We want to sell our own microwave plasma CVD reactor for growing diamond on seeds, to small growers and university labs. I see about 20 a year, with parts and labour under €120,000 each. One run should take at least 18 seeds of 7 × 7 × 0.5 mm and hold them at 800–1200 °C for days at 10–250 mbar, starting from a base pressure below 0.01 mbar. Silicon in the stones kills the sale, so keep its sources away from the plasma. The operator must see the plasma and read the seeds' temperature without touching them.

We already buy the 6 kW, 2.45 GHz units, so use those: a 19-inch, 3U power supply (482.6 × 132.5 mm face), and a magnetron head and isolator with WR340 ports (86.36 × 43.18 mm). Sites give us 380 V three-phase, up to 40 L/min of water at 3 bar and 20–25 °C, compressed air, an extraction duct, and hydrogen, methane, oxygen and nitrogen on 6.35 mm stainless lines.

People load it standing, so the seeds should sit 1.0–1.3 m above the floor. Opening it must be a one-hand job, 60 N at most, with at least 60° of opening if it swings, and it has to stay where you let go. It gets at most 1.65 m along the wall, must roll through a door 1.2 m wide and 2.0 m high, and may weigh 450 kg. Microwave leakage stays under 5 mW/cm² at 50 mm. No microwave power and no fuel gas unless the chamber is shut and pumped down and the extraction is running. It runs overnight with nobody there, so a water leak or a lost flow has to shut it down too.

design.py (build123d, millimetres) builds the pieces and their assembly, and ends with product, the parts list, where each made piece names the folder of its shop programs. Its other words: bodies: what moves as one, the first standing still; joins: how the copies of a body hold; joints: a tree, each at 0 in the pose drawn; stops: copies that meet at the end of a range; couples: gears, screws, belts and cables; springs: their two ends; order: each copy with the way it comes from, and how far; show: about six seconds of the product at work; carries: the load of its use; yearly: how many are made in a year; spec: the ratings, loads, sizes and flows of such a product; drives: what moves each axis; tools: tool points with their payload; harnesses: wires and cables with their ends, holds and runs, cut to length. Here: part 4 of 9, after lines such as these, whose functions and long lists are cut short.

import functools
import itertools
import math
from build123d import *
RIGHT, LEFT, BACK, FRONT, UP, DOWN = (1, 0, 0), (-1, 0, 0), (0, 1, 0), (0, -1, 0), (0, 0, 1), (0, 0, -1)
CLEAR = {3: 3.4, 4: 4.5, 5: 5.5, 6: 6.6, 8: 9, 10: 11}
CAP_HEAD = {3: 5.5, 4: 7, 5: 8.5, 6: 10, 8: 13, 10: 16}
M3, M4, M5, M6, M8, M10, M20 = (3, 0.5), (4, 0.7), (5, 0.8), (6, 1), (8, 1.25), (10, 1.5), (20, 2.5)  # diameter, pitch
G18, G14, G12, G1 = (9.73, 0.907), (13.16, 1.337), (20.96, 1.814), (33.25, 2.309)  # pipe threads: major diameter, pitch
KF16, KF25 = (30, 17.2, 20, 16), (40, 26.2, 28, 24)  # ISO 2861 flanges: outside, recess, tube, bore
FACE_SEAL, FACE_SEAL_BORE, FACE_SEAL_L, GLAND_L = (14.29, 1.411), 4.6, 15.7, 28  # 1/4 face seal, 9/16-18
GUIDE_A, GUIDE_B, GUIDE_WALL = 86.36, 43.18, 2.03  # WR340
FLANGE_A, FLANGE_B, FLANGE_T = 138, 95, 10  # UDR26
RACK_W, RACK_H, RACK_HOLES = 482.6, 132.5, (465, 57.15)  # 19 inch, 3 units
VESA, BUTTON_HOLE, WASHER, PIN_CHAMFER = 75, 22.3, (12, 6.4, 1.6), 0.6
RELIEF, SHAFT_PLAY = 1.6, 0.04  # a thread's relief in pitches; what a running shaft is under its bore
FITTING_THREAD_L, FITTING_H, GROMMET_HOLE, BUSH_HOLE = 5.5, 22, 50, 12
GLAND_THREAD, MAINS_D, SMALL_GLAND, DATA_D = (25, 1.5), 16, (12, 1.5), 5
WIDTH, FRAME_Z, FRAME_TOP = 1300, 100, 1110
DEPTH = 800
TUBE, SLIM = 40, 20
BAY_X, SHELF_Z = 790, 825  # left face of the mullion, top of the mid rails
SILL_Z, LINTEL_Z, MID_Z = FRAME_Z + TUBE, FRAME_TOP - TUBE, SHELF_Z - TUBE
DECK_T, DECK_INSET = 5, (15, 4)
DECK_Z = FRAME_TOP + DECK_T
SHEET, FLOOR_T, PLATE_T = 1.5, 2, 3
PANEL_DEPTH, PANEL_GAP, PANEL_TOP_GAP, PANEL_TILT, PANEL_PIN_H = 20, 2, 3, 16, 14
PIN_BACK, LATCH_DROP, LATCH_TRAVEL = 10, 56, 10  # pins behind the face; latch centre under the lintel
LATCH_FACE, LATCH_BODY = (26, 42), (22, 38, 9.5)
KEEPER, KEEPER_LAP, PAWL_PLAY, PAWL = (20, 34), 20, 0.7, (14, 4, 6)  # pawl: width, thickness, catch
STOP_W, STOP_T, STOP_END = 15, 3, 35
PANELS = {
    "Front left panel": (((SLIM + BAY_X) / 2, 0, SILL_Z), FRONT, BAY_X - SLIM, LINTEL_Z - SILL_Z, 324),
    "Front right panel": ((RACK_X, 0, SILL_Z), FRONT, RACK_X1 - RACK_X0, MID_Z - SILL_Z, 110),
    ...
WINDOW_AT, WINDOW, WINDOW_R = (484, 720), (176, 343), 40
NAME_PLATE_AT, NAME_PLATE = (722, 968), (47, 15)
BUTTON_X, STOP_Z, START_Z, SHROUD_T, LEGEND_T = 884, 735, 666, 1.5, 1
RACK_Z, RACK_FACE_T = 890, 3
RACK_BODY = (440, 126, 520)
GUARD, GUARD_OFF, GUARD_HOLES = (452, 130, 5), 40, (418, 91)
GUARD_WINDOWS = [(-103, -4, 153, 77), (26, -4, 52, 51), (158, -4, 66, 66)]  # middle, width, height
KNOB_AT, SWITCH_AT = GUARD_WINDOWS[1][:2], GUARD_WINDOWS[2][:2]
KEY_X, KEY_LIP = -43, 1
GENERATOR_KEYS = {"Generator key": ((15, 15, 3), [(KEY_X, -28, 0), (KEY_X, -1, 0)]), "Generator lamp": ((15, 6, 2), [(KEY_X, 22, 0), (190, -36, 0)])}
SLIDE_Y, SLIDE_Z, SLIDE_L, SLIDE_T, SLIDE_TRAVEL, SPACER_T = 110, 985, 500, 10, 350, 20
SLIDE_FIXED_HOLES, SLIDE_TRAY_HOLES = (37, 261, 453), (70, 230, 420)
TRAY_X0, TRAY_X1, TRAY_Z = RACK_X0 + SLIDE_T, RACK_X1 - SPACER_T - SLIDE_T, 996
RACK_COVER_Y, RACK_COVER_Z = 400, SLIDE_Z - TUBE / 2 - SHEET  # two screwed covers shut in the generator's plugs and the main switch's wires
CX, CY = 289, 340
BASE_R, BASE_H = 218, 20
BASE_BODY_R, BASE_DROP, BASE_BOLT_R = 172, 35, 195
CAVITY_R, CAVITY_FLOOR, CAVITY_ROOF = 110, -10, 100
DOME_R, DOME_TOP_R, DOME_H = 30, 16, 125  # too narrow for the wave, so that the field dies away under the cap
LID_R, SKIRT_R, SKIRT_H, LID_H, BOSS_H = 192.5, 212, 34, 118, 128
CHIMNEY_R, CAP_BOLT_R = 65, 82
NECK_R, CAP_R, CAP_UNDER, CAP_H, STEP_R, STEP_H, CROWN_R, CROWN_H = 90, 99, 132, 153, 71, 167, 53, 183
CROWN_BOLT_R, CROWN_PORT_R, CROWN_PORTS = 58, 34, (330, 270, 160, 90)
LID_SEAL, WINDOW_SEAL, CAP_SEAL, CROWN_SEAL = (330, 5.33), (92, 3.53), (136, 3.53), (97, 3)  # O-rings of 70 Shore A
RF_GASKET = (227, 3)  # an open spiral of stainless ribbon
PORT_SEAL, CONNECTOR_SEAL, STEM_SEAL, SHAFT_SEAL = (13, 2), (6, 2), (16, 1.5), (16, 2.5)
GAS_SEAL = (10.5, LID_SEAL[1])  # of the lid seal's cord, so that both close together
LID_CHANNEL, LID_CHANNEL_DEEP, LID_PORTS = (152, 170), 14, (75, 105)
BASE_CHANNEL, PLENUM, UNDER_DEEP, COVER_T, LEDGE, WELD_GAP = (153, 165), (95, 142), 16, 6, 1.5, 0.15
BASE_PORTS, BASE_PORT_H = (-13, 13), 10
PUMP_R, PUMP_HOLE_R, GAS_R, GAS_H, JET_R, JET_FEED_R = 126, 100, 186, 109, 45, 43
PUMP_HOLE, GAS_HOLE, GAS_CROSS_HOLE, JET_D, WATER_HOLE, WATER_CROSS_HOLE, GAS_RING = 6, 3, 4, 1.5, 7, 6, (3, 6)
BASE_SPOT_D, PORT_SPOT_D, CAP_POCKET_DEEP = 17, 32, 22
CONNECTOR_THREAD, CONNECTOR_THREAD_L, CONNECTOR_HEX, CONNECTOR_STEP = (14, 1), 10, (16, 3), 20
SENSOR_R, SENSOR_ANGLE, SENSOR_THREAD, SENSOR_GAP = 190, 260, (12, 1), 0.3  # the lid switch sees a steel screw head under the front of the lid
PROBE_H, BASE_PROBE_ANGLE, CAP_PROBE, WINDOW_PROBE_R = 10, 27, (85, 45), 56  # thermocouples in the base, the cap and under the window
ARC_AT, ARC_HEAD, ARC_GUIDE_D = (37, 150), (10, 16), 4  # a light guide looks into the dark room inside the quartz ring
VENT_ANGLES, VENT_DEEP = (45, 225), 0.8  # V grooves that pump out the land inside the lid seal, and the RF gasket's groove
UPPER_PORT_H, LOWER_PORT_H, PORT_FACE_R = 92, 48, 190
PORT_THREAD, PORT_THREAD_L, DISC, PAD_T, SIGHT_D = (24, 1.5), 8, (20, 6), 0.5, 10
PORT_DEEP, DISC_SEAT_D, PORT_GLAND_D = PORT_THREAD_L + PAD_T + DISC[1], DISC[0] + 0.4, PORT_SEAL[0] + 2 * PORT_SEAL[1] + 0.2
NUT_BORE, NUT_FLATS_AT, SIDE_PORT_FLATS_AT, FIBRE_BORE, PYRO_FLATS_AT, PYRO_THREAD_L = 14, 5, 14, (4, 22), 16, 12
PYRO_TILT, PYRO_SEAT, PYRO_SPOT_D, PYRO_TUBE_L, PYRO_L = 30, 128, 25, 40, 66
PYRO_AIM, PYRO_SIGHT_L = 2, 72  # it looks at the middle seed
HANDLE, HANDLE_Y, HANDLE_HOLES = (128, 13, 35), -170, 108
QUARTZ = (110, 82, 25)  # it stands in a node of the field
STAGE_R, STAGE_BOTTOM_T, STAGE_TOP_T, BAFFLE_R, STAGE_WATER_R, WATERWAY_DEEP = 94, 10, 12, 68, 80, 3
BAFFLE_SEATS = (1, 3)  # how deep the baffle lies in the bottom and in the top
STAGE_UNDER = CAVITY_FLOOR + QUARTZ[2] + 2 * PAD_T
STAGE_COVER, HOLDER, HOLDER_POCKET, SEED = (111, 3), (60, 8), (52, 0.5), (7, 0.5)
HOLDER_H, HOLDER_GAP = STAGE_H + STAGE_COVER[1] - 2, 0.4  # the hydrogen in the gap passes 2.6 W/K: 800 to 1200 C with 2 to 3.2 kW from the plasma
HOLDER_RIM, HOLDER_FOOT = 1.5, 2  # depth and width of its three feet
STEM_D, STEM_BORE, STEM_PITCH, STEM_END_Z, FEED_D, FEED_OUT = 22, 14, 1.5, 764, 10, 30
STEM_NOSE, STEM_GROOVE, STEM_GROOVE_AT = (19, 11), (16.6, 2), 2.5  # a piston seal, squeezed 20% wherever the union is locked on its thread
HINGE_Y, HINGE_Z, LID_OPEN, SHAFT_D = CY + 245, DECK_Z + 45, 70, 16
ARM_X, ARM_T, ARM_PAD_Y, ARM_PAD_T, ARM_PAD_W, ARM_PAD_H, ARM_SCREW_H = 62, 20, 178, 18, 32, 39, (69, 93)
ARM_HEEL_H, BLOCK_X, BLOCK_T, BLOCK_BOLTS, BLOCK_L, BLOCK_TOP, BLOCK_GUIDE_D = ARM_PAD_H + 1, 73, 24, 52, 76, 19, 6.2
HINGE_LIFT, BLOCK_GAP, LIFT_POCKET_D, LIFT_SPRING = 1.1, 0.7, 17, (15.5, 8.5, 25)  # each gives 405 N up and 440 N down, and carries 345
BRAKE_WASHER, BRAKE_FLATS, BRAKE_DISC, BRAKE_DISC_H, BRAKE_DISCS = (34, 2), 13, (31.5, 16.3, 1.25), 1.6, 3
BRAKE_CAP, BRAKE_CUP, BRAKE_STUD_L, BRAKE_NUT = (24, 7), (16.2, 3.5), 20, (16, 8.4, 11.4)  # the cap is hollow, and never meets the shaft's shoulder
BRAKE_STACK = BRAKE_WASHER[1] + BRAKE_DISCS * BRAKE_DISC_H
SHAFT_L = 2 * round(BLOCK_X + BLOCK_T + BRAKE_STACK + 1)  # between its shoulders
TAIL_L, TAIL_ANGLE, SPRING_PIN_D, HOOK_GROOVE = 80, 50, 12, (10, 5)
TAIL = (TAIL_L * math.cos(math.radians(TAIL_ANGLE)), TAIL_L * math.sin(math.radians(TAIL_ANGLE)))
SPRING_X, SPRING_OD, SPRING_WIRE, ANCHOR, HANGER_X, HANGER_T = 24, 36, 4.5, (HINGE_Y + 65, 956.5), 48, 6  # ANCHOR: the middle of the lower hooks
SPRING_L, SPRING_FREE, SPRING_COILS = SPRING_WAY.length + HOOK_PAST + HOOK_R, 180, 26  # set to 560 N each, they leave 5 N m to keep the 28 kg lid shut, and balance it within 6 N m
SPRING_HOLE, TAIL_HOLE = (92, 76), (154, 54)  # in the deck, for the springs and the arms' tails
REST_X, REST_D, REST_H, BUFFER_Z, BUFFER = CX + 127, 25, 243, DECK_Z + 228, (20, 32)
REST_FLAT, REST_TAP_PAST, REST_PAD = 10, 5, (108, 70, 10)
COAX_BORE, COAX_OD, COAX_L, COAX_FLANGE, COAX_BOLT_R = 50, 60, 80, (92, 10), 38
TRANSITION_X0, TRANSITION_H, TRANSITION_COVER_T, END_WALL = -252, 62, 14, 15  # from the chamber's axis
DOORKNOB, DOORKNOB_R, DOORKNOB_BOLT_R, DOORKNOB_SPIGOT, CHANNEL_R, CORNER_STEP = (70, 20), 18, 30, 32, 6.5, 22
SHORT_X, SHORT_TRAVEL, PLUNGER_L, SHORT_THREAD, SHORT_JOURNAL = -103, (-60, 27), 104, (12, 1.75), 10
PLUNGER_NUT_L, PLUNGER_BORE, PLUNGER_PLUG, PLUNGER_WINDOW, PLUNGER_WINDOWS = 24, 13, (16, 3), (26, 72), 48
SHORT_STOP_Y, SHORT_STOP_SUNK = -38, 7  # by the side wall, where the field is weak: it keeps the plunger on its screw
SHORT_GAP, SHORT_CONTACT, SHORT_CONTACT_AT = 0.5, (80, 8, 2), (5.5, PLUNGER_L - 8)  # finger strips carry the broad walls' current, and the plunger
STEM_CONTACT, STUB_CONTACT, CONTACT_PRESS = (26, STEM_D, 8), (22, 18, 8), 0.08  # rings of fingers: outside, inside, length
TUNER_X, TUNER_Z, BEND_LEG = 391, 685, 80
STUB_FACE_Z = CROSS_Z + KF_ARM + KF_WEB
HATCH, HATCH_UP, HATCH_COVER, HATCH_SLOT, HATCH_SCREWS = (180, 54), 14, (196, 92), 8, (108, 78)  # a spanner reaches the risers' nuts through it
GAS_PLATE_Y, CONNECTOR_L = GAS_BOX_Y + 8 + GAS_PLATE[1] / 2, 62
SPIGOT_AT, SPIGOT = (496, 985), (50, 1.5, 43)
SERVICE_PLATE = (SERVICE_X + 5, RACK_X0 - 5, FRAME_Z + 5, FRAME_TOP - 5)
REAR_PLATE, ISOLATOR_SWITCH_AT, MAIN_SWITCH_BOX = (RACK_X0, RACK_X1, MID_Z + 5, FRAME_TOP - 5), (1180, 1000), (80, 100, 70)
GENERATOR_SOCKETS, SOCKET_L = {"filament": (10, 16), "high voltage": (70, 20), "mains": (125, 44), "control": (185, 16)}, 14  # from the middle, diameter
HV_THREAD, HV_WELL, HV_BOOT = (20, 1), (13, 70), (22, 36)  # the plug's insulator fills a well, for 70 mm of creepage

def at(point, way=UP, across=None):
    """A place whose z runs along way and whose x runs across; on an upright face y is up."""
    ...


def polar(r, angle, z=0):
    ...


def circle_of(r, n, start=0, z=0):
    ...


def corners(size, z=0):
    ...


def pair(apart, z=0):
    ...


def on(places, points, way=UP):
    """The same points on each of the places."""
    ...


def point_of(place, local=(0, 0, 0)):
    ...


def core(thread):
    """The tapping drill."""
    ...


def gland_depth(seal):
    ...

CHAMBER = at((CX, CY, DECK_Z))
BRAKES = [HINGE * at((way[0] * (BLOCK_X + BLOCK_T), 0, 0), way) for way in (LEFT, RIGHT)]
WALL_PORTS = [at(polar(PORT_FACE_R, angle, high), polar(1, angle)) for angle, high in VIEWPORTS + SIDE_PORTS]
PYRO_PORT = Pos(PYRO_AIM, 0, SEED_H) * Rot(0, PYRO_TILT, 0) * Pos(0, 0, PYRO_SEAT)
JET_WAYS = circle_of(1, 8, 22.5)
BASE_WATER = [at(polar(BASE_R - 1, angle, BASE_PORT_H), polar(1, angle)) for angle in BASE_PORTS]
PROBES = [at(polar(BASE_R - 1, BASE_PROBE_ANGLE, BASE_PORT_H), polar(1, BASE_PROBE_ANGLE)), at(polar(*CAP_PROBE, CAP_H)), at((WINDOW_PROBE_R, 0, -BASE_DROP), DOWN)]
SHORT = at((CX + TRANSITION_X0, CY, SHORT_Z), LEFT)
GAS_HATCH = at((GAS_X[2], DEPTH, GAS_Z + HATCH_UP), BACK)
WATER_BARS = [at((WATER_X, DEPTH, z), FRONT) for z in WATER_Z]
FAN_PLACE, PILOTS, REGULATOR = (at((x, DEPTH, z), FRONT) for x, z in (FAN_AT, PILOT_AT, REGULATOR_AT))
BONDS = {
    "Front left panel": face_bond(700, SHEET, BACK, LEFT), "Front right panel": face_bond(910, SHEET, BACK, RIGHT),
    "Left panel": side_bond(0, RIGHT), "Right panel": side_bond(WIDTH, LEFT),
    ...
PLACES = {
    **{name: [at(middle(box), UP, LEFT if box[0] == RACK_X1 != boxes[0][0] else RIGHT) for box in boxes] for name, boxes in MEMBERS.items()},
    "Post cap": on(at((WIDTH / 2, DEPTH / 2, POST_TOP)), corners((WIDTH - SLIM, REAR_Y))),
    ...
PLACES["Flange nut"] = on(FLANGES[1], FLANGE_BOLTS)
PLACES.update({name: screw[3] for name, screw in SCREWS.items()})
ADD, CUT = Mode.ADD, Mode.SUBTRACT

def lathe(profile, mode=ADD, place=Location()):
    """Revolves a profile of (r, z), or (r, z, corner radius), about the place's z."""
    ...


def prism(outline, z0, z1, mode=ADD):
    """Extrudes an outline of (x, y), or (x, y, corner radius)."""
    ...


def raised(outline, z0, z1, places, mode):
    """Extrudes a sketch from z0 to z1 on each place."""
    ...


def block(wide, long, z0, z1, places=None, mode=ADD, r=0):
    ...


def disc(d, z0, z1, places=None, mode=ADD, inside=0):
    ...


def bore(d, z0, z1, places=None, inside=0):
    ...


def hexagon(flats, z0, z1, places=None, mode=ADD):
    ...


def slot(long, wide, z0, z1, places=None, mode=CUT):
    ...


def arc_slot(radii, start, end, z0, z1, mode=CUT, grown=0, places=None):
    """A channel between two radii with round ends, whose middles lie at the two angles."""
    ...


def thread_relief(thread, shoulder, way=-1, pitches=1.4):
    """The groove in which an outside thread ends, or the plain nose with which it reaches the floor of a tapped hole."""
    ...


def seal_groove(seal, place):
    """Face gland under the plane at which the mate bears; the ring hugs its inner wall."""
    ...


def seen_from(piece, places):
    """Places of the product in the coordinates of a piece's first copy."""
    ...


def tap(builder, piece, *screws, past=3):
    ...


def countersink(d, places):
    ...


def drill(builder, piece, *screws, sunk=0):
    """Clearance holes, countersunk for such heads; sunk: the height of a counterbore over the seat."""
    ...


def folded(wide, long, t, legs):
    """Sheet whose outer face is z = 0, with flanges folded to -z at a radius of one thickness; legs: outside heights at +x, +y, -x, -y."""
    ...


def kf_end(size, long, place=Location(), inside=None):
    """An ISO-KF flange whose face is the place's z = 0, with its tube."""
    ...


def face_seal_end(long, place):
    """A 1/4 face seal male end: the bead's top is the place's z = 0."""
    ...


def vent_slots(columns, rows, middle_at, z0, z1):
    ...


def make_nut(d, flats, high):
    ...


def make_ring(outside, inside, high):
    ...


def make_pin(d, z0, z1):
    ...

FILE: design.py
def make_deck():
    def through(d, places):
        bore(d, -2 * BASE_H, 2 * BASE_H, seen_from("Deck", places))

    with BuildPart() as deck:
        block(WIDTH - 2 * DECK_INSET[0], DEPTH - 2 * DECK_INSET[1], 0, DECK_T, r=4)
        through(2 * BASE_BODY_R + 1, [CHAMBER])
        slot(60, 26, -DECK_T, 0, seen_from("Deck", [CHAMBER * at((0, GAS_R - 17, 0), UP, BACK)]))
        through(24, "Lid switch")
        through(KF25[0] + 4, "Exhaust collar")
        through(GROMMET_HOLE, "Deck grommet")
        through(BUSH_HOLE, "Deck bush")
        through(M6[0], BONDS["Deck"][:1])
        for wide, long in (SPRING_HOLE, TAIL_HOLE):
            block(wide, long, -DECK_T, 0, seen_from("Deck", [at((CX, ANCHOR[0] + (SPRING_HOLE[1] - long) / 2, DECK_Z))]), CUT, r=10)
        through(BLOCK_GUIDE_D, "Block screw")
        drill(deck, "Deck", "Deck screw", "Base screw", "Rest screw", "Post screw", "Junction screw")
        tap(deck, "Deck", "Tower screw", "Pole screw", "Collar screw")
    return deck.part


def make_service_panel():
    def through(d, places):
        bore(d, -50, 50, seen_from("Service panel", places))

    with BuildPart() as panel:
        block(SERVICE_PLATE[1] - SERVICE_PLATE[0], SERVICE_PLATE[3] - SERVICE_PLATE[2], 0, PLATE_T, r=4)
        block(*HATCH, 0, PLATE_T, seen_from("Service panel", [GAS_HATCH]), CUT, r=5)
        through(SMALL_GLAND[0] + 0.3, "Valve gland")
        through(SPIGOT[0] + 0.2, "Exhaust spigot")
        through(50, WATER_BARS)
        through(18, [REGULATOR])
        through(M5[0], "Riser standoff")
        for k in range(-4, 5):
            slot(round(2 * math.sqrt(56 ** 2 - (12 * k) ** 2)), 7, -PLATE_T, 0, seen_from("Service panel", [FAN_PLACE * Pos(0, 12 * k, 0)]))
        drill(panel, "Service panel", "Service panel screw", "Gas box screw", "Gas hatch screw", "Water manifold screw", "Air screw")
        tap(panel, "Service panel", "Fan screw")
    return panel.part


def make_rear_plate():
    with BuildPart() as plate:
        block(REAR_PLATE[1] - REAR_PLATE[0], REAR_PLATE[3] - REAR_PLATE[2], 0, FLOOR_T, r=4)
        bore(BUTTON_HOLE, 0, FLOOR_T, seen_from("Rear plate", "Main switch"))
        vent_slots(3, 8, (85, -50), 0, FLOOR_T)
        drill(plate, "Rear plate", "Rear plate screw", "Main switch screw")
    return plate.part


def panel_tray(name):
    """A lift-off panel: it stands on two pins, and its latches hook behind two keepers."""
    _, _, wide, high, latch_x = PANELS[name]
    high -= PANEL_TOP_GAP
    with BuildPart() as panel:
        folded(wide - 2 * PANEL_GAP, high, SHEET, [PANEL_DEPTH] * 4)
        block(LATCH_BODY[0] + 0.4, LATCH_BODY[1] + 0.4, -SHEET, 0, [(side * latch_x, high / 2 + PANEL_TOP_GAP - LATCH_DROP, 0) for side in (-1, 1)], CUT)
        bore(8, -SHEET, 0, [at((side * latch_x, -high / 2, -PIN_BACK), FRONT) for side in (-1, 1)])
    return panel.part


def make_front_left_panel():
    with BuildPart() as panel:
        add(panel_tray("Front left panel"))
        block(*WINDOW, -SHEET, 0, seen_from("Front left panel", [at((WINDOW_AT[0], 0, WINDOW_AT[1]), FRONT)]), CUT, r=WINDOW_R)
    return panel.part


def make_front_right_panel():
    with BuildPart() as panel:
        add(panel_tray("Front right panel"))
        bore(BUTTON_HOLE, -5, 5, seen_from("Front right panel", "Contact block"))
    return panel.part


def make_left_panel():
    with BuildPart() as panel:
        add(panel_tray("Left panel"))
        vent_slots(4, 10, (0, -300), -SHEET, 0)  # air for the pump
    return panel.part


def make_right_panel():
    return panel_tray("Right panel")


def make_rear_left_panel():
    return panel_tray("Rear left panel")


def make_rear_right_panel():
    with BuildPart() as panel:
        add(panel_tray("Rear right panel"))
        vent_slots(4, 6, (0, 150), -SHEET, 0)
    return panel.part


def make_latch_body():
    """Flush slide latch: it is hooked into the panel pawl first, and snaps home."""
    wide, high, deep = LATCH_BODY
    with BuildPart() as body:
        block(*LATCH_FACE, 0, 2, r=1.5)
        with BuildSketch(Plane.YZ):
            Polygon((-high / 2, 0), (1.2 - high / 2, -deep), (high / 2, -deep), (high / 2, 0), align=None)
        extrude(amount=wide / 2, both=True)
        with BuildSketch(Plane.XZ):
            Polygon((-wide / 2 - 0.7, -SHEET), (-wide / 2, -7), (wide / 2, -7), (wide / 2 + 0.7, -SHEET), align=None)
        extrude(amount=8, both=True)
        block(17, 33, -5, 2, mode=CUT)
        block(19, 33, -8, -5, mode=CUT)
        block(PAWL[0] + 0.4, 16.5, -deep, -5, [(0, 8.25, 0)], CUT)
    return body.part


def make_latch_slider():
    """The ramp on its pawl lets the panel be pushed shut."""
    wide, thick, catch = PAWL
    front, top = -PANEL_DEPTH - STOP_T - PAWL_PLAY, LATCH_DROP - KEEPER[1] + catch
    with BuildPart() as slider:
        block(18.6, 33 - LATCH_TRAVEL, -7.9, -5.1, [(0, LATCH_TRAVEL / 2, 0)])
        block(16.6, 5, -5.1, 1.5, [(0, LATCH_TRAVEL - 14, 0)])  # finger ledge
        with BuildSketch(Plane.YZ):
            Polygon((10.5, -7), (10.5, front - thick), (top - catch - 1, front - thick), (top, front - 0.5), (top, front), (16.5, front), (16.5, -7), align=None)
        extrude(amount=wide / 2, both=True)
    return slider.part


def make_key_latch_slider():
    with BuildPart() as slider:
        add(make_latch_slider())
        disc(12, -5.1, 1.5, [(0, 8, 0)])
        block(1.5, 7, -4, 1.5, [(0, 8, 0)], CUT)
    return slider.part


def keeper(long):
    with BuildPart() as tab:
        block(KEEPER[0], long, 0, STOP_T, [(0, long / 2, 0)])
    return tab.part


def make_name_plate():
    with BuildPart() as plate:
        block(*NAME_PLATE, 0, 0.8, r=1)
    return plate.part


def make_stop_shroud():
    with BuildPart() as shroud:
        lathe([(BUTTON_HOLE / 2, 0), (26, 0), (29, 38), (27, 38), (24, SHROUD_T), (BUTTON_HOLE / 2, SHROUD_T)])
        slot(80, 40, -40, 40, [at((0, 0, 54), RIGHT, UP)])  # open at the sides, to twist the head
    return shroud.part


def make_stop_button_body():
    with BuildPart() as body:
        lathe([(0, -16), (11, -16), (11, 0), (14.75, 0), (14.75, 11), (9.1, 11), (9.1, 0), (0, 0)])
    return body.part


def make_stop_button_head():
    with BuildPart() as head:
        lathe([(0, 5), (9, 5), (9, 20), (20, 24), (20, 35, 3), (10, 39), (0, 39)])
    return head.part


def make_legend_plate():
    with BuildPart() as plate:
        block(30, 26, 0, LEGEND_T, [(0, 13, 0)], r=1)
        disc(29.5, 0, LEGEND_T)
        bore(BUTTON_HOLE, 0, LEGEND_T)
    return plate.part


def make_start_button_body():
    with BuildPart() as body:
        lathe([(0, -16), (11, -16), (11, 0), (14.75, 0), (14.75, 10), (14, 11), (12.6, 11), (12.6, 2), (0, 2)])
    return body.part


def make_start_button_cap():
    return make_pin(25, 6, 13)


def make_contact_block():
    with BuildPart() as contacts:
        block(30, 38, -22, -11, r=3)
        block(20, 38, -47, -22)
        bore(22, -16, -11)
        bore(5.5, -47, -43, corners((10, 26)))
    return contacts.part


# ================================================================ Rack bay
def key_foot(wide, long, places=None, mode=ADD):
    # A neck through the face and a rim behind it
    block(wide - 2 * KEY_LIP, long - 2 * KEY_LIP, 0, RACK_FACE_T, places, mode)
    block(wide, long, -2, 0, places, mode)


def make_generator():
    """The magnetron's switched high-voltage supply."""
    with BuildPart() as unit:
        block(RACK_W, RACK_H, 0, RACK_FACE_T, r=2)
        block(*RACK_BODY[:2], -RACK_BODY[2], 0, r=2)
        slot(10, 7, 0, RACK_FACE_T, corners(RACK_HOLES))
        bore(6, -9, RACK_FACE_T, corners(GUARD_HOLES))
        disc(6, 0, RACK_FACE_T + 10, [(*KNOB_AT, 0), (*SWITCH_AT, 0)])
        for (wide, long, _), places in GENERATOR_KEYS.values():
            key_foot(wide, long, places, CUT)
        for d in (92, 68, 44):  # fan guards
            disc(d, -RACK_BODY[2] - 2, -RACK_BODY[2], [(-150, 0, 0), (-45, 0, 0)], inside=d - 6)
        for name, (x, d) in GENERATOR_SOCKETS.items():
            disc(d, -RACK_BODY[2] - SOCKET_L, -RACK_BODY[2], [(x, 0, 0)])
            if name != "high voltage":
                bore(d - 3, -RACK_BODY[2] - SOCKET_L, -RACK_BODY[2], [(x, 0, 0)], inside=d - 7)
        bore(HV_WELL[0], -HV_WELL[1], 0, seen_from("Generator", "High-voltage plug"))
    return unit.part


def make_generator_display():
    with BuildPart() as display:
        block(92, 62, RACK_FACE_T, RACK_FACE_T + 1, [(-128, 5, 0)])
    return display.part


def make_generator_knob():
    with BuildPart() as knob:
        lathe([(0, 0.5), (13, 0.5), (12, 18, 2), (0, 18)])
        bore(6.1, 0, 10)
    return knob.part


def make_generator_switch():
    with BuildPart() as handle:
        disc(30, 0.5, 8)
        prism([(-22, -7, 2), (34, -4, 2), (34, 4, 2), (-22, 7, 2)], 8, 24)
        bore(6.1, 0, 10)
    return handle.part


def make_generator_key(name):
    (wide, long, high), _ = GENERATOR_KEYS[name]
    with BuildPart() as key:
        key_foot(wide, long)
        block(wide, long, RACK_FACE_T, RACK_FACE_T + high)
    return key.part


def make_tile(wide, long, high):
    with BuildPart() as tile:
        block(wide, long, 0, high)
    return tile.part

def make_standoff(d, flats, long, stud):
    with BuildPart() as standoff:
        hexagon(flats, 0, long)
        disc(d, -stud, 0)
        bore(d, long - 2 * d, long)
    return standoff.part


def make_rack_guard():
    with BuildPart() as guard:
        block(*GUARD[:2], 0, GUARD[2], r=10)
        for x, y, wide, high in GUARD_WINDOWS:
            block(wide, high, 0, GUARD[2], [(x, y, 0)], CUT, r=3)
        drill(guard, "Rack guard", "Guard screw")
    return guard.part


def make_slide_spacer():
    with BuildPart() as spacer:
        block(SLIDE_L, TUBE, 0, SPACER_T, [(SLIDE_L / 2, 0, 0)])
        drill(spacer, "Slide spacer", "Spacer screw")
    return spacer.part


def make_slide_track():
    whole = [(SLIDE_L / 2, 0, 0)]
    with BuildPart() as track:
        block(SLIDE_L, 35, 0, 8.5, whole)
        block(SLIDE_L, 32.6, 1.2, 7.3, [(SLIDE_L / 2 - 2, 0, 0)], CUT)
        block(SLIDE_L, 27, 7.3, 8.5, whole, CUT)
        block(4, 2.8, 1.2, 7.3, [(2, y, 0) for y in (-14.9, 14.9)])  # out stop
        bore(4.3, 0, 1.2, [(x, 0, 0) for x in SLIDE_FIXED_HOLES])
    return track.part


def make_slide_runner():
    long, balls = SLIDE_L - 2, SLIDE_L - 6 - SLIDE_TRAVEL
    with BuildPart() as runner:
        block(long, 26.8, 3.6, SLIDE_T, [(long / 2, 0, 0)])
        block(balls, 8, 1.3, 7.2, [(long - balls / 2, y, 0) for y in (-12.2, 12.2)])  # ball cages
        bore(9, 0, SLIDE_T, [(x, 0, 0) for x in SLIDE_FIXED_HOLES])
        bore(4, 0, SLIDE_T, [(x, 0, 0) for x in SLIDE_TRAY_HOLES])
    return runner.part


def make_tray():
    with BuildPart() as tray:
        folded(TRAY_X1 - TRAY_X0, SLIDE_L, SHEET, (20, 14, 20, 14))
        drill(tray, "Tray", "Tray screw")
    return tray.part


def make_rack_top_cover():
    with BuildPart() as cover:
        block(WIDTH - BAY_X - 4, DEPTH - RACK_COVER_Y - 4, 0, SHEET, r=3)
        block(2 * TUBE + 4, 2 * TUBE + 4, 0, SHEET, seen_from("Rack top cover", [at((x, DEPTH, RACK_COVER_Z)) for x in (BAY_X, WIDTH + SLIM)]), CUT, r=3)
        block(MAIN_SWITCH_BOX[0] + 4, 2 * MAIN_SWITCH_BOX[2] + 4, 0, SHEET, seen_from("Rack top cover", [at((ISOLATOR_SWITCH_AT[0], DEPTH, RACK_COVER_Z))]), CUT, r=3)
        bore(GROMMET_HOLE, 0, SHEET, seen_from("Rack top cover", PLACES["Partition grommet"][-2:]))
        drill(cover, "Rack top cover", "Rack cover screw")
    return cover.part


def make_rack_side_cover():
    with BuildPart() as cover:
        block(DEPTH - RACK_COVER_Y - 4, SLIDE_Z + TUBE / 2 - MID_Z - 10, 0, SHEET, r=4)
        vent_slots(3, 8, (40, 0), 0, SHEET)
        drill(cover, "Rack side cover", "Rack cover screw")
    return cover.part


def make_high_voltage_plug():
    """Single pole; its coupling nut takes a spanner, and carries the cable's screen to the generator's case."""
    with BuildPart() as plug:
        hexagon(24, -12, 4)
        disc(22, 4, HV_BOOT[0] + 11)
        disc(16, 0, HV_BOOT[1], [at((0, 0, HV_BOOT[0]), FRONT)])
        bore(HV_THREAD[0], -12, 0)
        disc(HV_WELL[0] - 0.2, 0.5 - HV_WELL[1], 0)
    return plug.part


# ================================================================ Chamber
def sight_port(place, long):
    """Seat of a quartz disc: thread, disc pocket, gland, and a bore too narrow to pass microwaves."""
    bore(PORT_THREAD[0], -PORT_DEEP + 2, 0, [place])
    bore(DISC_SEAT_D, -PORT_DEEP, 0, [place])
    bore(PORT_GLAND_D, -PORT_DEEP - gland_depth(PORT_SEAL), 0, [place])
    bore(SIGHT_D, -long, 0, [place])


def make_chamber_base():
    under = -BASE_DROP
    with BuildPart() as base:
        lathe([(COAX_BORE / 2, under + 2), (COAX_OD / 2, under + 2), (COAX_OD / 2, under), (BASE_BODY_R - 1, under), (BASE_BODY_R, under + 1), (BASE_BODY_R, 0),
               (BASE_R, 0), (BASE_R, BASE_H - 2), (BASE_R - 2, BASE_H), (CAVITY_R, BASE_H), (CAVITY_R, CAVITY_FLOOR, 6),
               (QUARTZ[1] / 2 - 0.3, CAVITY_FLOOR), (QUARTZ[1] / 2 - 0.3, CAVITY_FLOOR + 2), (COAX_BORE / 2, CAVITY_FLOOR + 2, 8)])
        for seal, place in ((LID_SEAL, Pos(0, 0, BASE_H)), (RF_GASKET, Pos(0, 0, BASE_H)), (GAS_SEAL, Pos(0, GAS_R, BASE_H)), (WINDOW_SEAL, Pos(0, 0, CAVITY_FLOOR + PAD_T))):
            seal_groove(seal, place)
        # Pumping: twelve holes into a ring plenum
        bore(2 * PLENUM[1], under, under + UNDER_DEEP, inside=2 * PLENUM[0])
        bore(2 * (PLENUM[1] + LEDGE), under, under + COVER_T, inside=2 * (PLENUM[0] - LEDGE))
        bore(PUMP_HOLE, under, CAVITY_FLOOR, circle_of(PUMP_HOLE_R, 12, 15))
        # Water runs round under the lid seal
        arc_slot(BASE_CHANNEL, BASE_PORTS[1], 360 + BASE_PORTS[0], under, under + UNDER_DEEP)
        arc_slot(BASE_CHANNEL, BASE_PORTS[1], 360 + BASE_PORTS[0], under, under + COVER_T, grown=LEDGE)
        bore(WATER_HOLE, under, BASE_PORT_H + WATER_HOLE / 2, [polar(sum(BASE_CHANNEL) / 2, angle) for angle in BASE_PORTS])
        bore(WATER_CROSS_HOLE, sum(BASE_CHANNEL) / 2 - BASE_R, 0, BASE_WATER)
        bore(G18[0], -10, 0, BASE_WATER)
        bore(BASE_SPOT_D, 0, 3, BASE_WATER + PROBES[:1])
        bore(6, -11, 0, PROBES[::2])
        bore(CLEAR[ARC_GUIDE_D], under, 0, [polar(*ARC_AT)])
        with BuildSketch(mode=Mode.PRIVATE) as vee:
            RegularPolygon(VENT_DEEP, 4)
        raised(vee.sketch, CAVITY_R - 1, LID_SEAL[0] / 2 + 1, [at((0, 0, BASE_H), polar(1, angle)) for angle in VENT_ANGLES], CUT)
        # Gas passes up to the lid
        bore(GAS_HOLE, 0, BASE_H, [(0, GAS_R, 0)])
        bore(CONNECTOR_THREAD[0], 0, CONNECTOR_THREAD_L, [(0, GAS_R, 0)])
        bore(SENSOR_THREAD[0], 0, BASE_H, [polar(SENSOR_R, SENSOR_ANGLE)])
        tap(base, "Chamber base", "Base screw", "Upper coax screw")
    return base.part


def make_plenum_cover():
    with BuildPart() as cover:
        disc(2 * (PLENUM[1] + LEDGE - WELD_GAP), 0, COVER_T, inside=2 * (PLENUM[0] - LEDGE + WELD_GAP))
        bore(KF25[3], 0, COVER_T, [(0, PUMP_R, 0)])
    return cover.part


def make_base_water_cover():
    with BuildPart() as cover:
        arc_slot(BASE_CHANNEL, BASE_PORTS[1], 360 + BASE_PORTS[0], 0, COVER_T, ADD, LEDGE - WELD_GAP)
    return cover.part


def make_pump_stub():
    with BuildPart() as stub:
        kf_end(KF25, DECK_Z - BASE_DROP - STUB_FACE_Z)
    return stub.part


def make_lid():
    """The upper shell of the cavity: wall and roof in one."""
    with BuildPart() as lid:
        lathe([(CAVITY_R, BASE_H), (SKIRT_R, BASE_H), (SKIRT_R, BASE_H + 3), (LID_R, SKIRT_H), (LID_R, LID_H - 4), (LID_R - 4, LID_H), (CAP_R - 1, LID_H),
               (NECK_R, BOSS_H), (CHIMNEY_R + 1, BOSS_H), (CHIMNEY_R, BOSS_H - 1), (CHIMNEY_R, CAVITY_ROOF), (CAVITY_R, CAVITY_ROOF, 10)])
        seal_groove(CAP_SEAL, Pos(0, 0, BOSS_H))
        arc_slot(LID_CHANNEL, LID_PORTS[1], 360 + LID_PORTS[0], LID_H - LID_CHANNEL_DEEP, LID_H)
        arc_slot(LID_CHANNEL, LID_PORTS[1], 360 + LID_PORTS[0], LID_H - COVER_T, LID_H, grown=LEDGE)
        bore(PORT_SPOT_D, 0, 30, WALL_PORTS)
        for port in WALL_PORTS:
            sight_port(port, PORT_FACE_R - CAVITY_R + 10)
        bore(GAS_HOLE, BASE_H, GAS_H, [(0, GAS_R, 0)])
        bore(GAS_CROSS_HOLE, CHIMNEY_R - 1, LID_R, [at((0, 0, GAS_H), BACK)])
        block(ARM_PAD_W, 2 * (LID_H - ARM_PAD_H), 0, 30, [at((side * ARM_X, ARM_PAD_Y, LID_H), BACK) for side in (-1, 1)], CUT, r=5.5)
        tap(lid, "Lid", "Cap screw", "Handle screw", "Target screw")
        countersink(M6[0], seen_from("Lid", "Target screw"))
        tap(lid, "Lid", "Arm screw", past=4.5)
    return lid.part


def make_lid_water_cover():
    with BuildPart() as cover:
        arc_slot(LID_CHANNEL, LID_PORTS[1], 360 + LID_PORTS[0], 0, COVER_T, ADD, LEDGE - WELD_GAP)
        bore(G18[0], 0, COVER_T, [polar(sum(LID_CHANNEL) / 2, angle) for angle in LID_PORTS])
    return cover.part


def make_gas_plug():
    return make_pin(GAS_CROSS_HOLE - SHAFT_PLAY, 0, 3.5)


def make_lid_cap():
    """The cooled dome over the plasma; gas runs round its spigot and leaves by eight jets."""
    with BuildPart() as cap:
        spigot = CHIMNEY_R - 0.05
        lathe([(0, DOME_H), (DOME_TOP_R, DOME_H, 5), (DOME_R, CAVITY_ROOF, 8), (spigot - 1, CAVITY_ROOF), (spigot, CAVITY_ROOF + 1), (spigot, BOSS_H), (NECK_R, BOSS_H),
               (NECK_R, CAP_UNDER), (CAP_R, CAP_UNDER), (CAP_R, CAP_H - 1), (CAP_R - 1, CAP_H), (STEP_R, CAP_H), (STEP_R, STEP_H), (0, STEP_H)])
        bore(2 * CHIMNEY_R, GAS_H - GAS_RING[1] / 2, GAS_H + GAS_RING[1] / 2, inside=2 * (CHIMNEY_R - GAS_RING[0]))
        for way in JET_WAYS:
            lathe([(0, JET_FEED_R - 0.3 * GAS_HOLE), (GAS_HOLE / 2, JET_FEED_R), (GAS_HOLE / 2, CHIMNEY_R), (0, CHIMNEY_R)], CUT, at((0, 0, GAS_H), way))
        bore(JET_D, CAVITY_ROOF, GAS_H, [Vector(way) * JET_R for way in JET_WAYS])
        for start, end in ((CROWN_PORTS[1] - 50, CROWN_PORTS[0] + 40), (CROWN_PORTS[3] - 30, CROWN_PORTS[2] + 10)):
            arc_slot((CROWN_PORT_R - 10, CROWN_PORT_R + 8), start, end, STEP_H - CAP_POCKET_DEEP, STEP_H)
        seal_groove(CROWN_SEAL, Pos(0, 0, STEP_H))
        bore(PYRO_SPOT_D, 0, 40, [PYRO_PORT])
        sight_port(PYRO_PORT, PYRO_SIGHT_L)
        bore(6, -11, 0, PROBES[1:2])
        drill(cap, "Lid cap", "Cap screw", sunk=8)
        tap(cap, "Lid cap", "Crown screw")
    return cap.part


def make_lid_crown():
    """Closes the cap's two water pockets."""
    with BuildPart() as crown:
        lathe([(0, STEP_H), (STEP_R - 1, STEP_H), (STEP_R - 1, STEP_H + 2), (CROWN_R, CROWN_H), (0, CROWN_H)])
        bore(G18[0], STEP_H, CROWN_H, [polar(CROWN_PORT_R, angle) for angle in CROWN_PORTS])
        bore(32, STEP_H, CROWN_H, [(STEP_R + 1, 0, 0)])
        drill(crown, "Lid crown", "Crown screw", sunk=14)
    return crown.part


def make_gas_connector():
    """Its end seals on an O-ring at the floor of the port."""
    with BuildPart() as connector:
        disc(CONNECTOR_THREAD[0], -CONNECTOR_THREAD_L, CONNECTOR_HEX[1])
        hexagon(CONNECTOR_HEX[0], CONNECTOR_HEX[1], CONNECTOR_L - FACE_SEAL_L)
        face_seal_end(FACE_SEAL_L, at((0, 0, CONNECTOR_L), DOWN))
        thread_relief(CONNECTOR_THREAD, -CONNECTOR_THREAD_L, 1)
        seal_groove(CONNECTOR_SEAL, at((0, 0, -CONNECTOR_THREAD_L), DOWN))
        bore(GAS_HOLE, -CONNECTOR_THREAD_L, CONNECTOR_STEP)
        bore(FACE_SEAL_BORE, CONNECTOR_STEP, CONNECTOR_L)
    return connector.part


def make_lid_switch():
    with BuildPart() as switch:
        disc(SENSOR_THREAD[0], SENSOR_GAP - BASE_H, 40)
        hexagon(17, 0, 4)
    return switch.part


def make_wall_thermocouple():
    with BuildPart() as probe:
        disc(6, -8, 0)
        hexagon(10, 0, 4)
        disc(4, 4, PROBE_H)
    return probe.part


def make_arc_sensor():
    """The stage hides the plasma ball from it; it sees an arc, or plasma at the window. Its light guide ends just under the base's face."""
    with BuildPart() as sensor:
        hexagon(ARC_HEAD[0], 0, ARC_HEAD[1])
        disc(M6[0], -8, 0)
        disc(ARC_GUIDE_D, -COAX_FLANGE[1] - BASE_DROP - CAVITY_FLOOR - 1.5, 0)
    return sensor.part


def make_rf_gasket():
    """As it lies under the shut lid, squeezed by 22%."""
    inside, outside, half = RF_GASKET[0] / 2, RF_GASKET[0] / 2 + 1.15 * RF_GASKET[1], gland_depth(RF_GASKET) / 2
    with BuildPart() as gasket:
        lathe([(inside, -half, 1), (outside, -half, 1), (outside, half, 1), (inside, half, 1)])
    return gasket.part


def make_quartz_ring():
    with BuildPart() as ring:
        disc(QUARTZ[0], 0, QUARTZ[2], inside=QUARTZ[1])
    return ring.part


def make_window_pad():
    return make_ring(WINDOW_SEAL[0] - 2, QUARTZ[1], PAD_T)


def stage_waterways(z0, z1):
    """Eight spokes between the hub and a ring round the baffle's rim."""
    bore(2 * STAGE_WATER_R, z0, z1, inside=2 * BAFFLE_R - 2)
    block(2 * BAFFLE_R + 6, 12, z0, z1, [Rot(0, 0, 45 * k) for k in range(4)], CUT)
    bore(44, z0, z1)


def make_stage_bottom():
    with BuildPart() as stage:
        spigot = QUARTZ[1] / 2 - 0.3
        lathe([(STEM_BORE / 2, STAGE_BOTTOM_T), (STAGE_R, STAGE_BOTTOM_T), (STAGE_R, 0, 9), (spigot, 0), (spigot, -2), (26, -2), (15, -14), (STEM_D / 2 + 0.03, -14),
               (STEM_D / 2 + 0.03, 0), (STEM_BORE / 2, 0)])
        seal_groove(WINDOW_SEAL, at((0, 0, -PAD_T), DOWN))
        bore(2 * STAGE_WATER_R, STAGE_BOTTOM_T - BAFFLE_SEATS[0], STAGE_BOTTOM_T)
        stage_waterways(STAGE_BOTTOM_T - BAFFLE_SEATS[0] - WATERWAY_DEEP, STAGE_BOTTOM_T)
    return stage.part


def make_stage_baffle():
    """Water spreads over it from the feed tube, and returns under it. It is brazed to the lands of both halves, and ties them together."""
    return make_ring(2 * BAFFLE_R, FEED_D + 0.1, sum(BAFFLE_SEATS))


def make_stage_top():
    with BuildPart() as stage:
        lathe([(0, 0), (STAGE_R, 0), (STAGE_R, STAGE_TOP_T, 6), (STAGE_COVER[0] / 2 + 0.3, STAGE_TOP_T), (STAGE_COVER[0] / 2 + 0.3, STAGE_TOP_T - 1), (0, STAGE_TOP_T - 1)])
        bore(2 * STAGE_WATER_R, 0, BAFFLE_SEATS[1])
        stage_waterways(0, BAFFLE_SEATS[1] + WATERWAY_DEEP)
    return stage.part


def make_stage_stem():
    """Inner conductor of the coaxial line, tie rod of the window and return pipe of the stage."""
    with BuildPart() as stem:
        disc(STEM_D, 0, DECK_Z + STAGE_UNDER - STEM_END_Z, inside=STEM_BORE)
        bore(STEM_D, 0, STEM_NOSE[1], inside=STEM_NOSE[0] - 0.1)
        bore(STEM_D, -STEM_GROOVE[1] / 2, STEM_GROOVE[1] / 2, [(0, 0, STEM_GROOVE_AT)], inside=STEM_GROOVE[0])
    return stem.part


def make_feed_tube():
    return make_ring(FEED_D, FEED_D - 2, DECK_Z + STAGE_UNDER + STAGE_BOTTOM_T + BAFFLE_SEATS[1] - STEM_END_Z + FEED_OUT)


def make_stage_cover():
    with BuildPart() as cover:
        r, t = STAGE_COVER[0] / 2, STAGE_COVER[1]
        lathe([(0, 0), (r, 0), (r, t, 1.5), (HOLDER[0] / 2 + 0.25, t), (HOLDER[0] / 2 + 0.25, t - 1), (0, t - 1)])
    return cover.part


def make_seed_holder():
    """It stands on three small feet, so that its heat leaves evenly through the gas gap, which sets the seeds' temperature."""
    with BuildPart() as holder:
        (r, t), (pocket, deep) = (HOLDER[0] / 2, HOLDER[1]), HOLDER_POCKET
        with BuildSketch():
            with PolarLocations(r, 3, 90):
                Rectangle(4 * HOLDER_RIM, HOLDER_FOOT)
            Circle(r, mode=Mode.INTERSECT)
            Circle(r - HOLDER_RIM, mode=CUT)
        extrude(amount=HOLDER_GAP)
        lathe([(0, HOLDER_GAP), (r, HOLDER_GAP), (r, t, 3), (pocket / 2, t), (pocket / 2, t - deep), (0, t - deep)])
    return holder.part


def make_port_window():
    return make_ring(DISC[0], 0, DISC[1])


def make_port_pad():
    return make_ring(DISC[0], 14, PAD_T)


def make_viewport_nut():
    r, inside = PORT_THREAD[0] / 2, NUT_BORE / 2
    with BuildPart() as nut:
        lathe([(inside, -PORT_THREAD_L), (r - 1, -PORT_THREAD_L), (r, 1 - PORT_THREAD_L), (r, 0), (15, 0), (15, 11), (13.5, 12.5), (inside + 2, 12.5), (inside, 10.5)])
        thread_relief(PORT_THREAD, 0)
        block(10, 30, NUT_FLATS_AT, 13, pair(37), CUT)  # spanner flats
    return nut.part


def make_side_port():
    """A window nut with a nose for the fibre of a spectrometer."""
    r, inside, (fibre, floor) = PORT_THREAD[0] / 2, NUT_BORE / 2, FIBRE_BORE
    with BuildPart() as port:
        lathe([(inside, -PORT_THREAD_L), (r - 1, -PORT_THREAD_L), (r, 1 - PORT_THREAD_L), (r, 0), (15, 0), (15, 4), (18, 4), (18, 26), (15, 30), (7, 30), (6, 39),
               (fibre / 2, 39), (fibre / 2, floor), (inside, floor)])
        thread_relief(PORT_THREAD, 0)
        block(10, 40, SIDE_PORT_FLATS_AT, 31, pair(42), CUT)
    return port.part


def make_pyrometer_tube():
    r = PORT_THREAD[0] / 2
    with BuildPart() as tube:
        lathe([(0, -PORT_THREAD_L), (r - 1, -PORT_THREAD_L), (r, 1 - PORT_THREAD_L), (r, 26), (9, 29), (9, PYRO_TUBE_L), (0, PYRO_TUBE_L)])
        bore(core(SENSOR_THREAD), -PORT_THREAD_L, PYRO_TUBE_L)
        bore(SENSOR_THREAD[0], PYRO_TUBE_L - PYRO_THREAD_L, PYRO_TUBE_L)
        block(30, 10, PYRO_FLATS_AT, 29, [(0, y, 0) for y in (-15.5, 15.5)], CUT)
    return tube.part


def make_pyrometer_head():
    with BuildPart() as head:
        lathe([(0, -9), (6, -9), (6, 0), (7, 0), (7, 40), (5, 44), (5, PYRO_L), (0, PYRO_L)])
        hexagon(15, 28, 36)
    return head.part


def make_lid_handle():
    long, deep, high = HANDLE
    with BuildPart() as handle:
        with BuildSketch(Plane.XZ) as outline:
            Rectangle(long, high, align=(Align.CENTER, Align.MIN))
            Rectangle(2 * HANDLE_HOLES - long, high - 8, align=(Align.CENTER, Align.MIN), mode=CUT)
            fillet(outline.vertices().filter_by_position(Axis.Y, 1, high), 3)
        extrude(amount=deep / 2, both=True)
        drill(handle, "Lid handle", "Handle screw", sunk=high)
    return handle.part


# ================================================================ Hinge
def make_hinge_arm():
    """About the shaft, x to the rear; the tail carries the pin on which the springs pull."""
    pad, back = CY + ARM_PAD_Y - HINGE_Y, CY + ARM_PAD_Y + ARM_PAD_T - HINGE_Y
    heel, low, top = (DECK_Z + z - HINGE_Z for z in (ARM_HEEL_H, ARM_SCREW_H[0] - 12, ARM_SCREW_H[1] + 12))

    def on_tail(along, across):
        return point_of(Rot(0, 0, TAIL_ANGLE), (along, across, 0))[:2]

    with BuildPart() as arm:
        prism([(pad, heel), (back, heel, 20), (*on_tail(-11, -14), 14), (*on_tail(TAIL_L + 13, -13), 12), (*on_tail(TAIL_L + 13, 13), 12),
               (*on_tail(7, 14), 4.5), (back, low, 4.5), (back, top, 4), (pad, top)], 0, ARM_T)
        bore(SHAFT_D, 0, ARM_T)
        bore(SPRING_PIN_D, 0, ARM_T, [(*TAIL, 0)])
        drill(arm, "Hinge arm", "Arm screw")
        tap(arm, "Hinge arm", "Hinge set screw", past=2)
    return arm.part


def make_hinge_block():
    sole, half = DECK_Z + BLOCK_GAP - HINGE_Z, BLOCK_L / 2
    with BuildPart() as pillow:
        prism([(half, sole), (half, BLOCK_TOP, 12), (-half, BLOCK_TOP, 12), (-half, sole)], 0, BLOCK_T)
        bore(SHAFT_D + 2, 0, BLOCK_T)
        bore(LIFT_POCKET_D, 0, LIFT_SPRING[2], seen_from("Hinge block", "Hinge spring"))
        tap(pillow, "Hinge block", "Block screw", past=5)
    return pillow.part


def make_hinge_bush():
    with BuildPart() as bush:
        lathe([(SHAFT_D / 2 + 0.02, -1), (12, -1), (12, 0), (SHAFT_D / 2 + 1, 0), (SHAFT_D / 2 + 1, 16), (SHAFT_D / 2 + 0.02, 16)])
    return bush.part


def make_hinge_shaft():
    """Flats at its ends turn the friction washers, and its threaded tips take the brake's nuts."""
    r, stud, half, tip = (SHAFT_D - SHAFT_PLAY) / 2, M10[0] / 2, SHAFT_L / 2, SHAFT_L / 2 + BRAKE_STUD_L
    end = [(r, half - PIN_CHAMFER), (r - PIN_CHAMFER, half), (stud, half), (stud, tip - 1), (stud - 1, tip), (0, tip)]
    with BuildPart() as shaft:
        lathe(end + [(x, -z) for x, z in reversed(end)])
        for way in (-1, 1):
            thread_relief(M10, way * half, way)
        block(4, SHAFT_D, -0.5, BRAKE_STACK + 2, seen_from("Hinge shaft", on(BRAKES, pair(BRAKE_FLATS + 4))), CUT)
    return shaft.part


def make_hinge_friction_washer():
    """Three disc springs press it on the hinge block, so that the lid stays where it is let go."""
    with BuildPart() as washer:
        with BuildSketch(mode=Mode.PRIVATE) as hole:
            Circle(SHAFT_D / 2 + 0.1)
            Rectangle(BRAKE_FLATS + 0.15, 2 * SHAFT_D, mode=Mode.INTERSECT)
        disc(BRAKE_WASHER[0], 0, BRAKE_WASHER[1])
        extrude(hole.sketch, BRAKE_WASHER[1], mode=CUT)
    return washer.part


def make_hinge_cap():
    with BuildPart() as cap:
        disc(BRAKE_CAP[0], 0, BRAKE_CAP[1], inside=CLEAR[10])
        bore(BRAKE_CUP[0], 0, BRAKE_CUP[1])
    return cap.part


def make_brake_nut():
    flats, high, collar = BRAKE_NUT
    with BuildPart() as nut:
        add(make_nut(M10[0], flats, high))
        lathe([(M10[0] / 2, high), (7.5, high), (7.5, collar, 1.1), (M10[0] / 2, collar)])
    return nut.part


def make_spring_pin():
    """Its two grooves keep the hooks of the lid's springs in place."""
    (root, wide), half = HOOK_GROOVE, ARM_X + ARM_T / 2
    with BuildPart() as pin:
        add(make_pin(SPRING_PIN_D - SHAFT_PLAY, -half, half))
        bore(SPRING_PIN_D, -wide / 2, wide / 2, [(0, 0, side * SPRING_X) for side in (-1, 1)], inside=root)
    return pin.part


def make_lid_spring():
    """Its length runs to the middle of the hooks' wire."""
    r = (SPRING_OD - SPRING_WIRE) / 2
    with BuildPart() as spring:
        disc(SPRING_OD, 2 * r, SPRING_L - 2 * r, inside=SPRING_OD - 2 * SPRING_WIRE)
        for z, way in ((r, DOWN), (SPRING_L - r, UP)):
            with BuildSketch(Plane(origin=(r, 0, z), z_dir=way)) as wire:
                Circle(SPRING_WIRE / 2)
            revolve(wire.sketch, Axis((0, 0, z), (0, -way[2], 0)), 180)
            disc(SPRING_WIRE - 0.2, -r - 1, 0, [at((r, 0, z), way)])
        block(2 * SPRING_OD, 2 * SPRING_OD, 0, SPRING_L, mode=Mode.INTERSECT)
    return spring.part


def make_lid_rest():
    seat = at((0, -REST_FLAT, BUFFER_Z - DECK_Z), FRONT)
    with BuildPart() as rest:
        add(make_pin(REST_D, 0, REST_H))
        block(REST_D, 30, 0, 5, [seat], CUT)
        bore(6, -15, 0, [seat])
        tap(rest, "Lid rest", "Rest screw", past=REST_TAP_PAST)
    return rest.part


def make_lid_buffer():
    r, long = BUFFER[0] / 2, BUFFER[1]
    with BuildPart() as buffer:
        disc(6, -12, 0)
        disc(2 * r, 0, long - r)
        with Locations((0, 0, long - r)):
            Sphere(r)
    return buffer.part


# ================================================================ Microwave line
def make_coaxial_tube():
    r, t = COAX_FLANGE[0] / 2, COAX_FLANGE[1]
    with BuildPart() as tube:
        disc(COAX_OD - 0.05, -2, COAX_L + 2)  # its ends are the spigots
        disc(2 * r, 0, t, [(0, 0, 0), (0, 0, COAX_L - t)])
        bore(COAX_BORE, -2, COAX_L + 2)
        drill(tube, "Coaxial tube", "Upper coax screw", "Lower coax screw")
        bore(M6[0], -COAX_FLANGE[1], 0, seen_from("Coaxial tube", "Arc sensor"))
    return tube.part


def transition_outline(high):
    end = TUNER_X - CX + FLANGE_B / 2
    block(end - TRANSITION_X0, FLANGE_A, 0, high, [((end + TRANSITION_X0) / 2, 0, 0)], r=6)


def make_transition_body():
    """A WR340 channel, entered from below, that the stem crosses."""
    start, end = TRANSITION_X0 + END_WALL, TUNER_X - CX + GUIDE_B / 2
    with BuildPart() as body:
        transition_outline(TRANSITION_H)
        block(end - start, GUIDE_A, TRANSITION_H - GUIDE_B, TRANSITION_H, [((start + end) / 2, 0, 0)], CUT, r=CHANNEL_R)
        block(GUIDE_B, GUIDE_A, 0, TRANSITION_H, [(TUNER_X - CX, 0, 0)], CUT, r=CHANNEL_R)
        bore(DOORKNOB_SPIGOT, 0, TRANSITION_H)
        bore(SHORT_JOURNAL, -END_WALL, 0, seen_from("Transition body", [SHORT]))
        drill(body, "Transition body", "Doorknob screw")
        bore(CAP_HEAD[6] + 1, 0, SHORT_STOP_SUNK, seen_from("Transition body", "Short stop screw"))
        tap(body, "Transition body", "Transition screw", "Flange screw", "Short stop screw")
    return body.part


def make_transition_cover():
    with BuildPart() as cover:
        transition_outline(TRANSITION_COVER_T)
        block(CORNER_STEP, GUIDE_A - 0.2, -CORNER_STEP, 0, [(TUNER_X - CX + (GUIDE_B - CORNER_STEP) / 2 - 0.1, 0, 0)], r=CHANNEL_R)  # matches the corner
        bore(COAX_BORE, 0, TRANSITION_COVER_T)
        bore(COAX_OD, TRANSITION_COVER_T - 2, TRANSITION_COVER_T)
        drill(cover, "Transition cover", "Transition screw")
        tap(cover, "Transition cover", "Lower coax screw", past=4)
    return cover.part


def make_doorknob():
    r, high = DOORKNOB[0] / 2, DOORKNOB[1]
    with BuildPart() as knob:
        inside, spigot = STEM_D / 2 + 0.03, DOORKNOB_SPIGOT / 2 - 0.02
        lathe([(inside, -10), (spigot, -10), (spigot, 0), (r, 0), (r, high, DOORKNOB_R), (inside, high)])
        bore(STEM_CONTACT[0], high - STEM_CONTACT[2], high)
        tap(knob, "Doorknob", "Doorknob screw")
    return knob.part


def make_short_plunger():
    """Its tail is the nut; the screw runs on into a bore, which a plug closes at the face. Two windows lighten it."""
    with BuildPart() as plunger:
        block(GUIDE_A - 0.16, GUIDE_B - 2 * SHORT_GAP, 0, PLUNGER_L)
        fillet(plunger.edges().filter_by(Axis.Y).group_by(Axis.Z)[-1], CHANNEL_R)
        block(GUIDE_A, SHORT_CONTACT[1] + 0.2, 0, SHORT_CONTACT[2], seen_from("Short plunger", "Short contact"), CUT)
        block(*PLUNGER_WINDOW, -GUIDE_B, GUIDE_B, [at(point, FRONT) for point in pair(PLUNGER_WINDOWS, PLUNGER_L / 2)], CUT, r=9)
        bore(SHORT_THREAD[0], 0, PLUNGER_L)
        bore(PLUNGER_BORE, 0, PLUNGER_L - PLUNGER_NUT_L)
        bore(PLUNGER_PLUG[0], 0, PLUNGER_PLUG[1])
    return plunger.part


def make_plunger_plug():
    with BuildPart() as plug:
        disc(PLUNGER_PLUG[0] - 0.15, 0, PLUNGER_PLUG[1])
    return plug.part
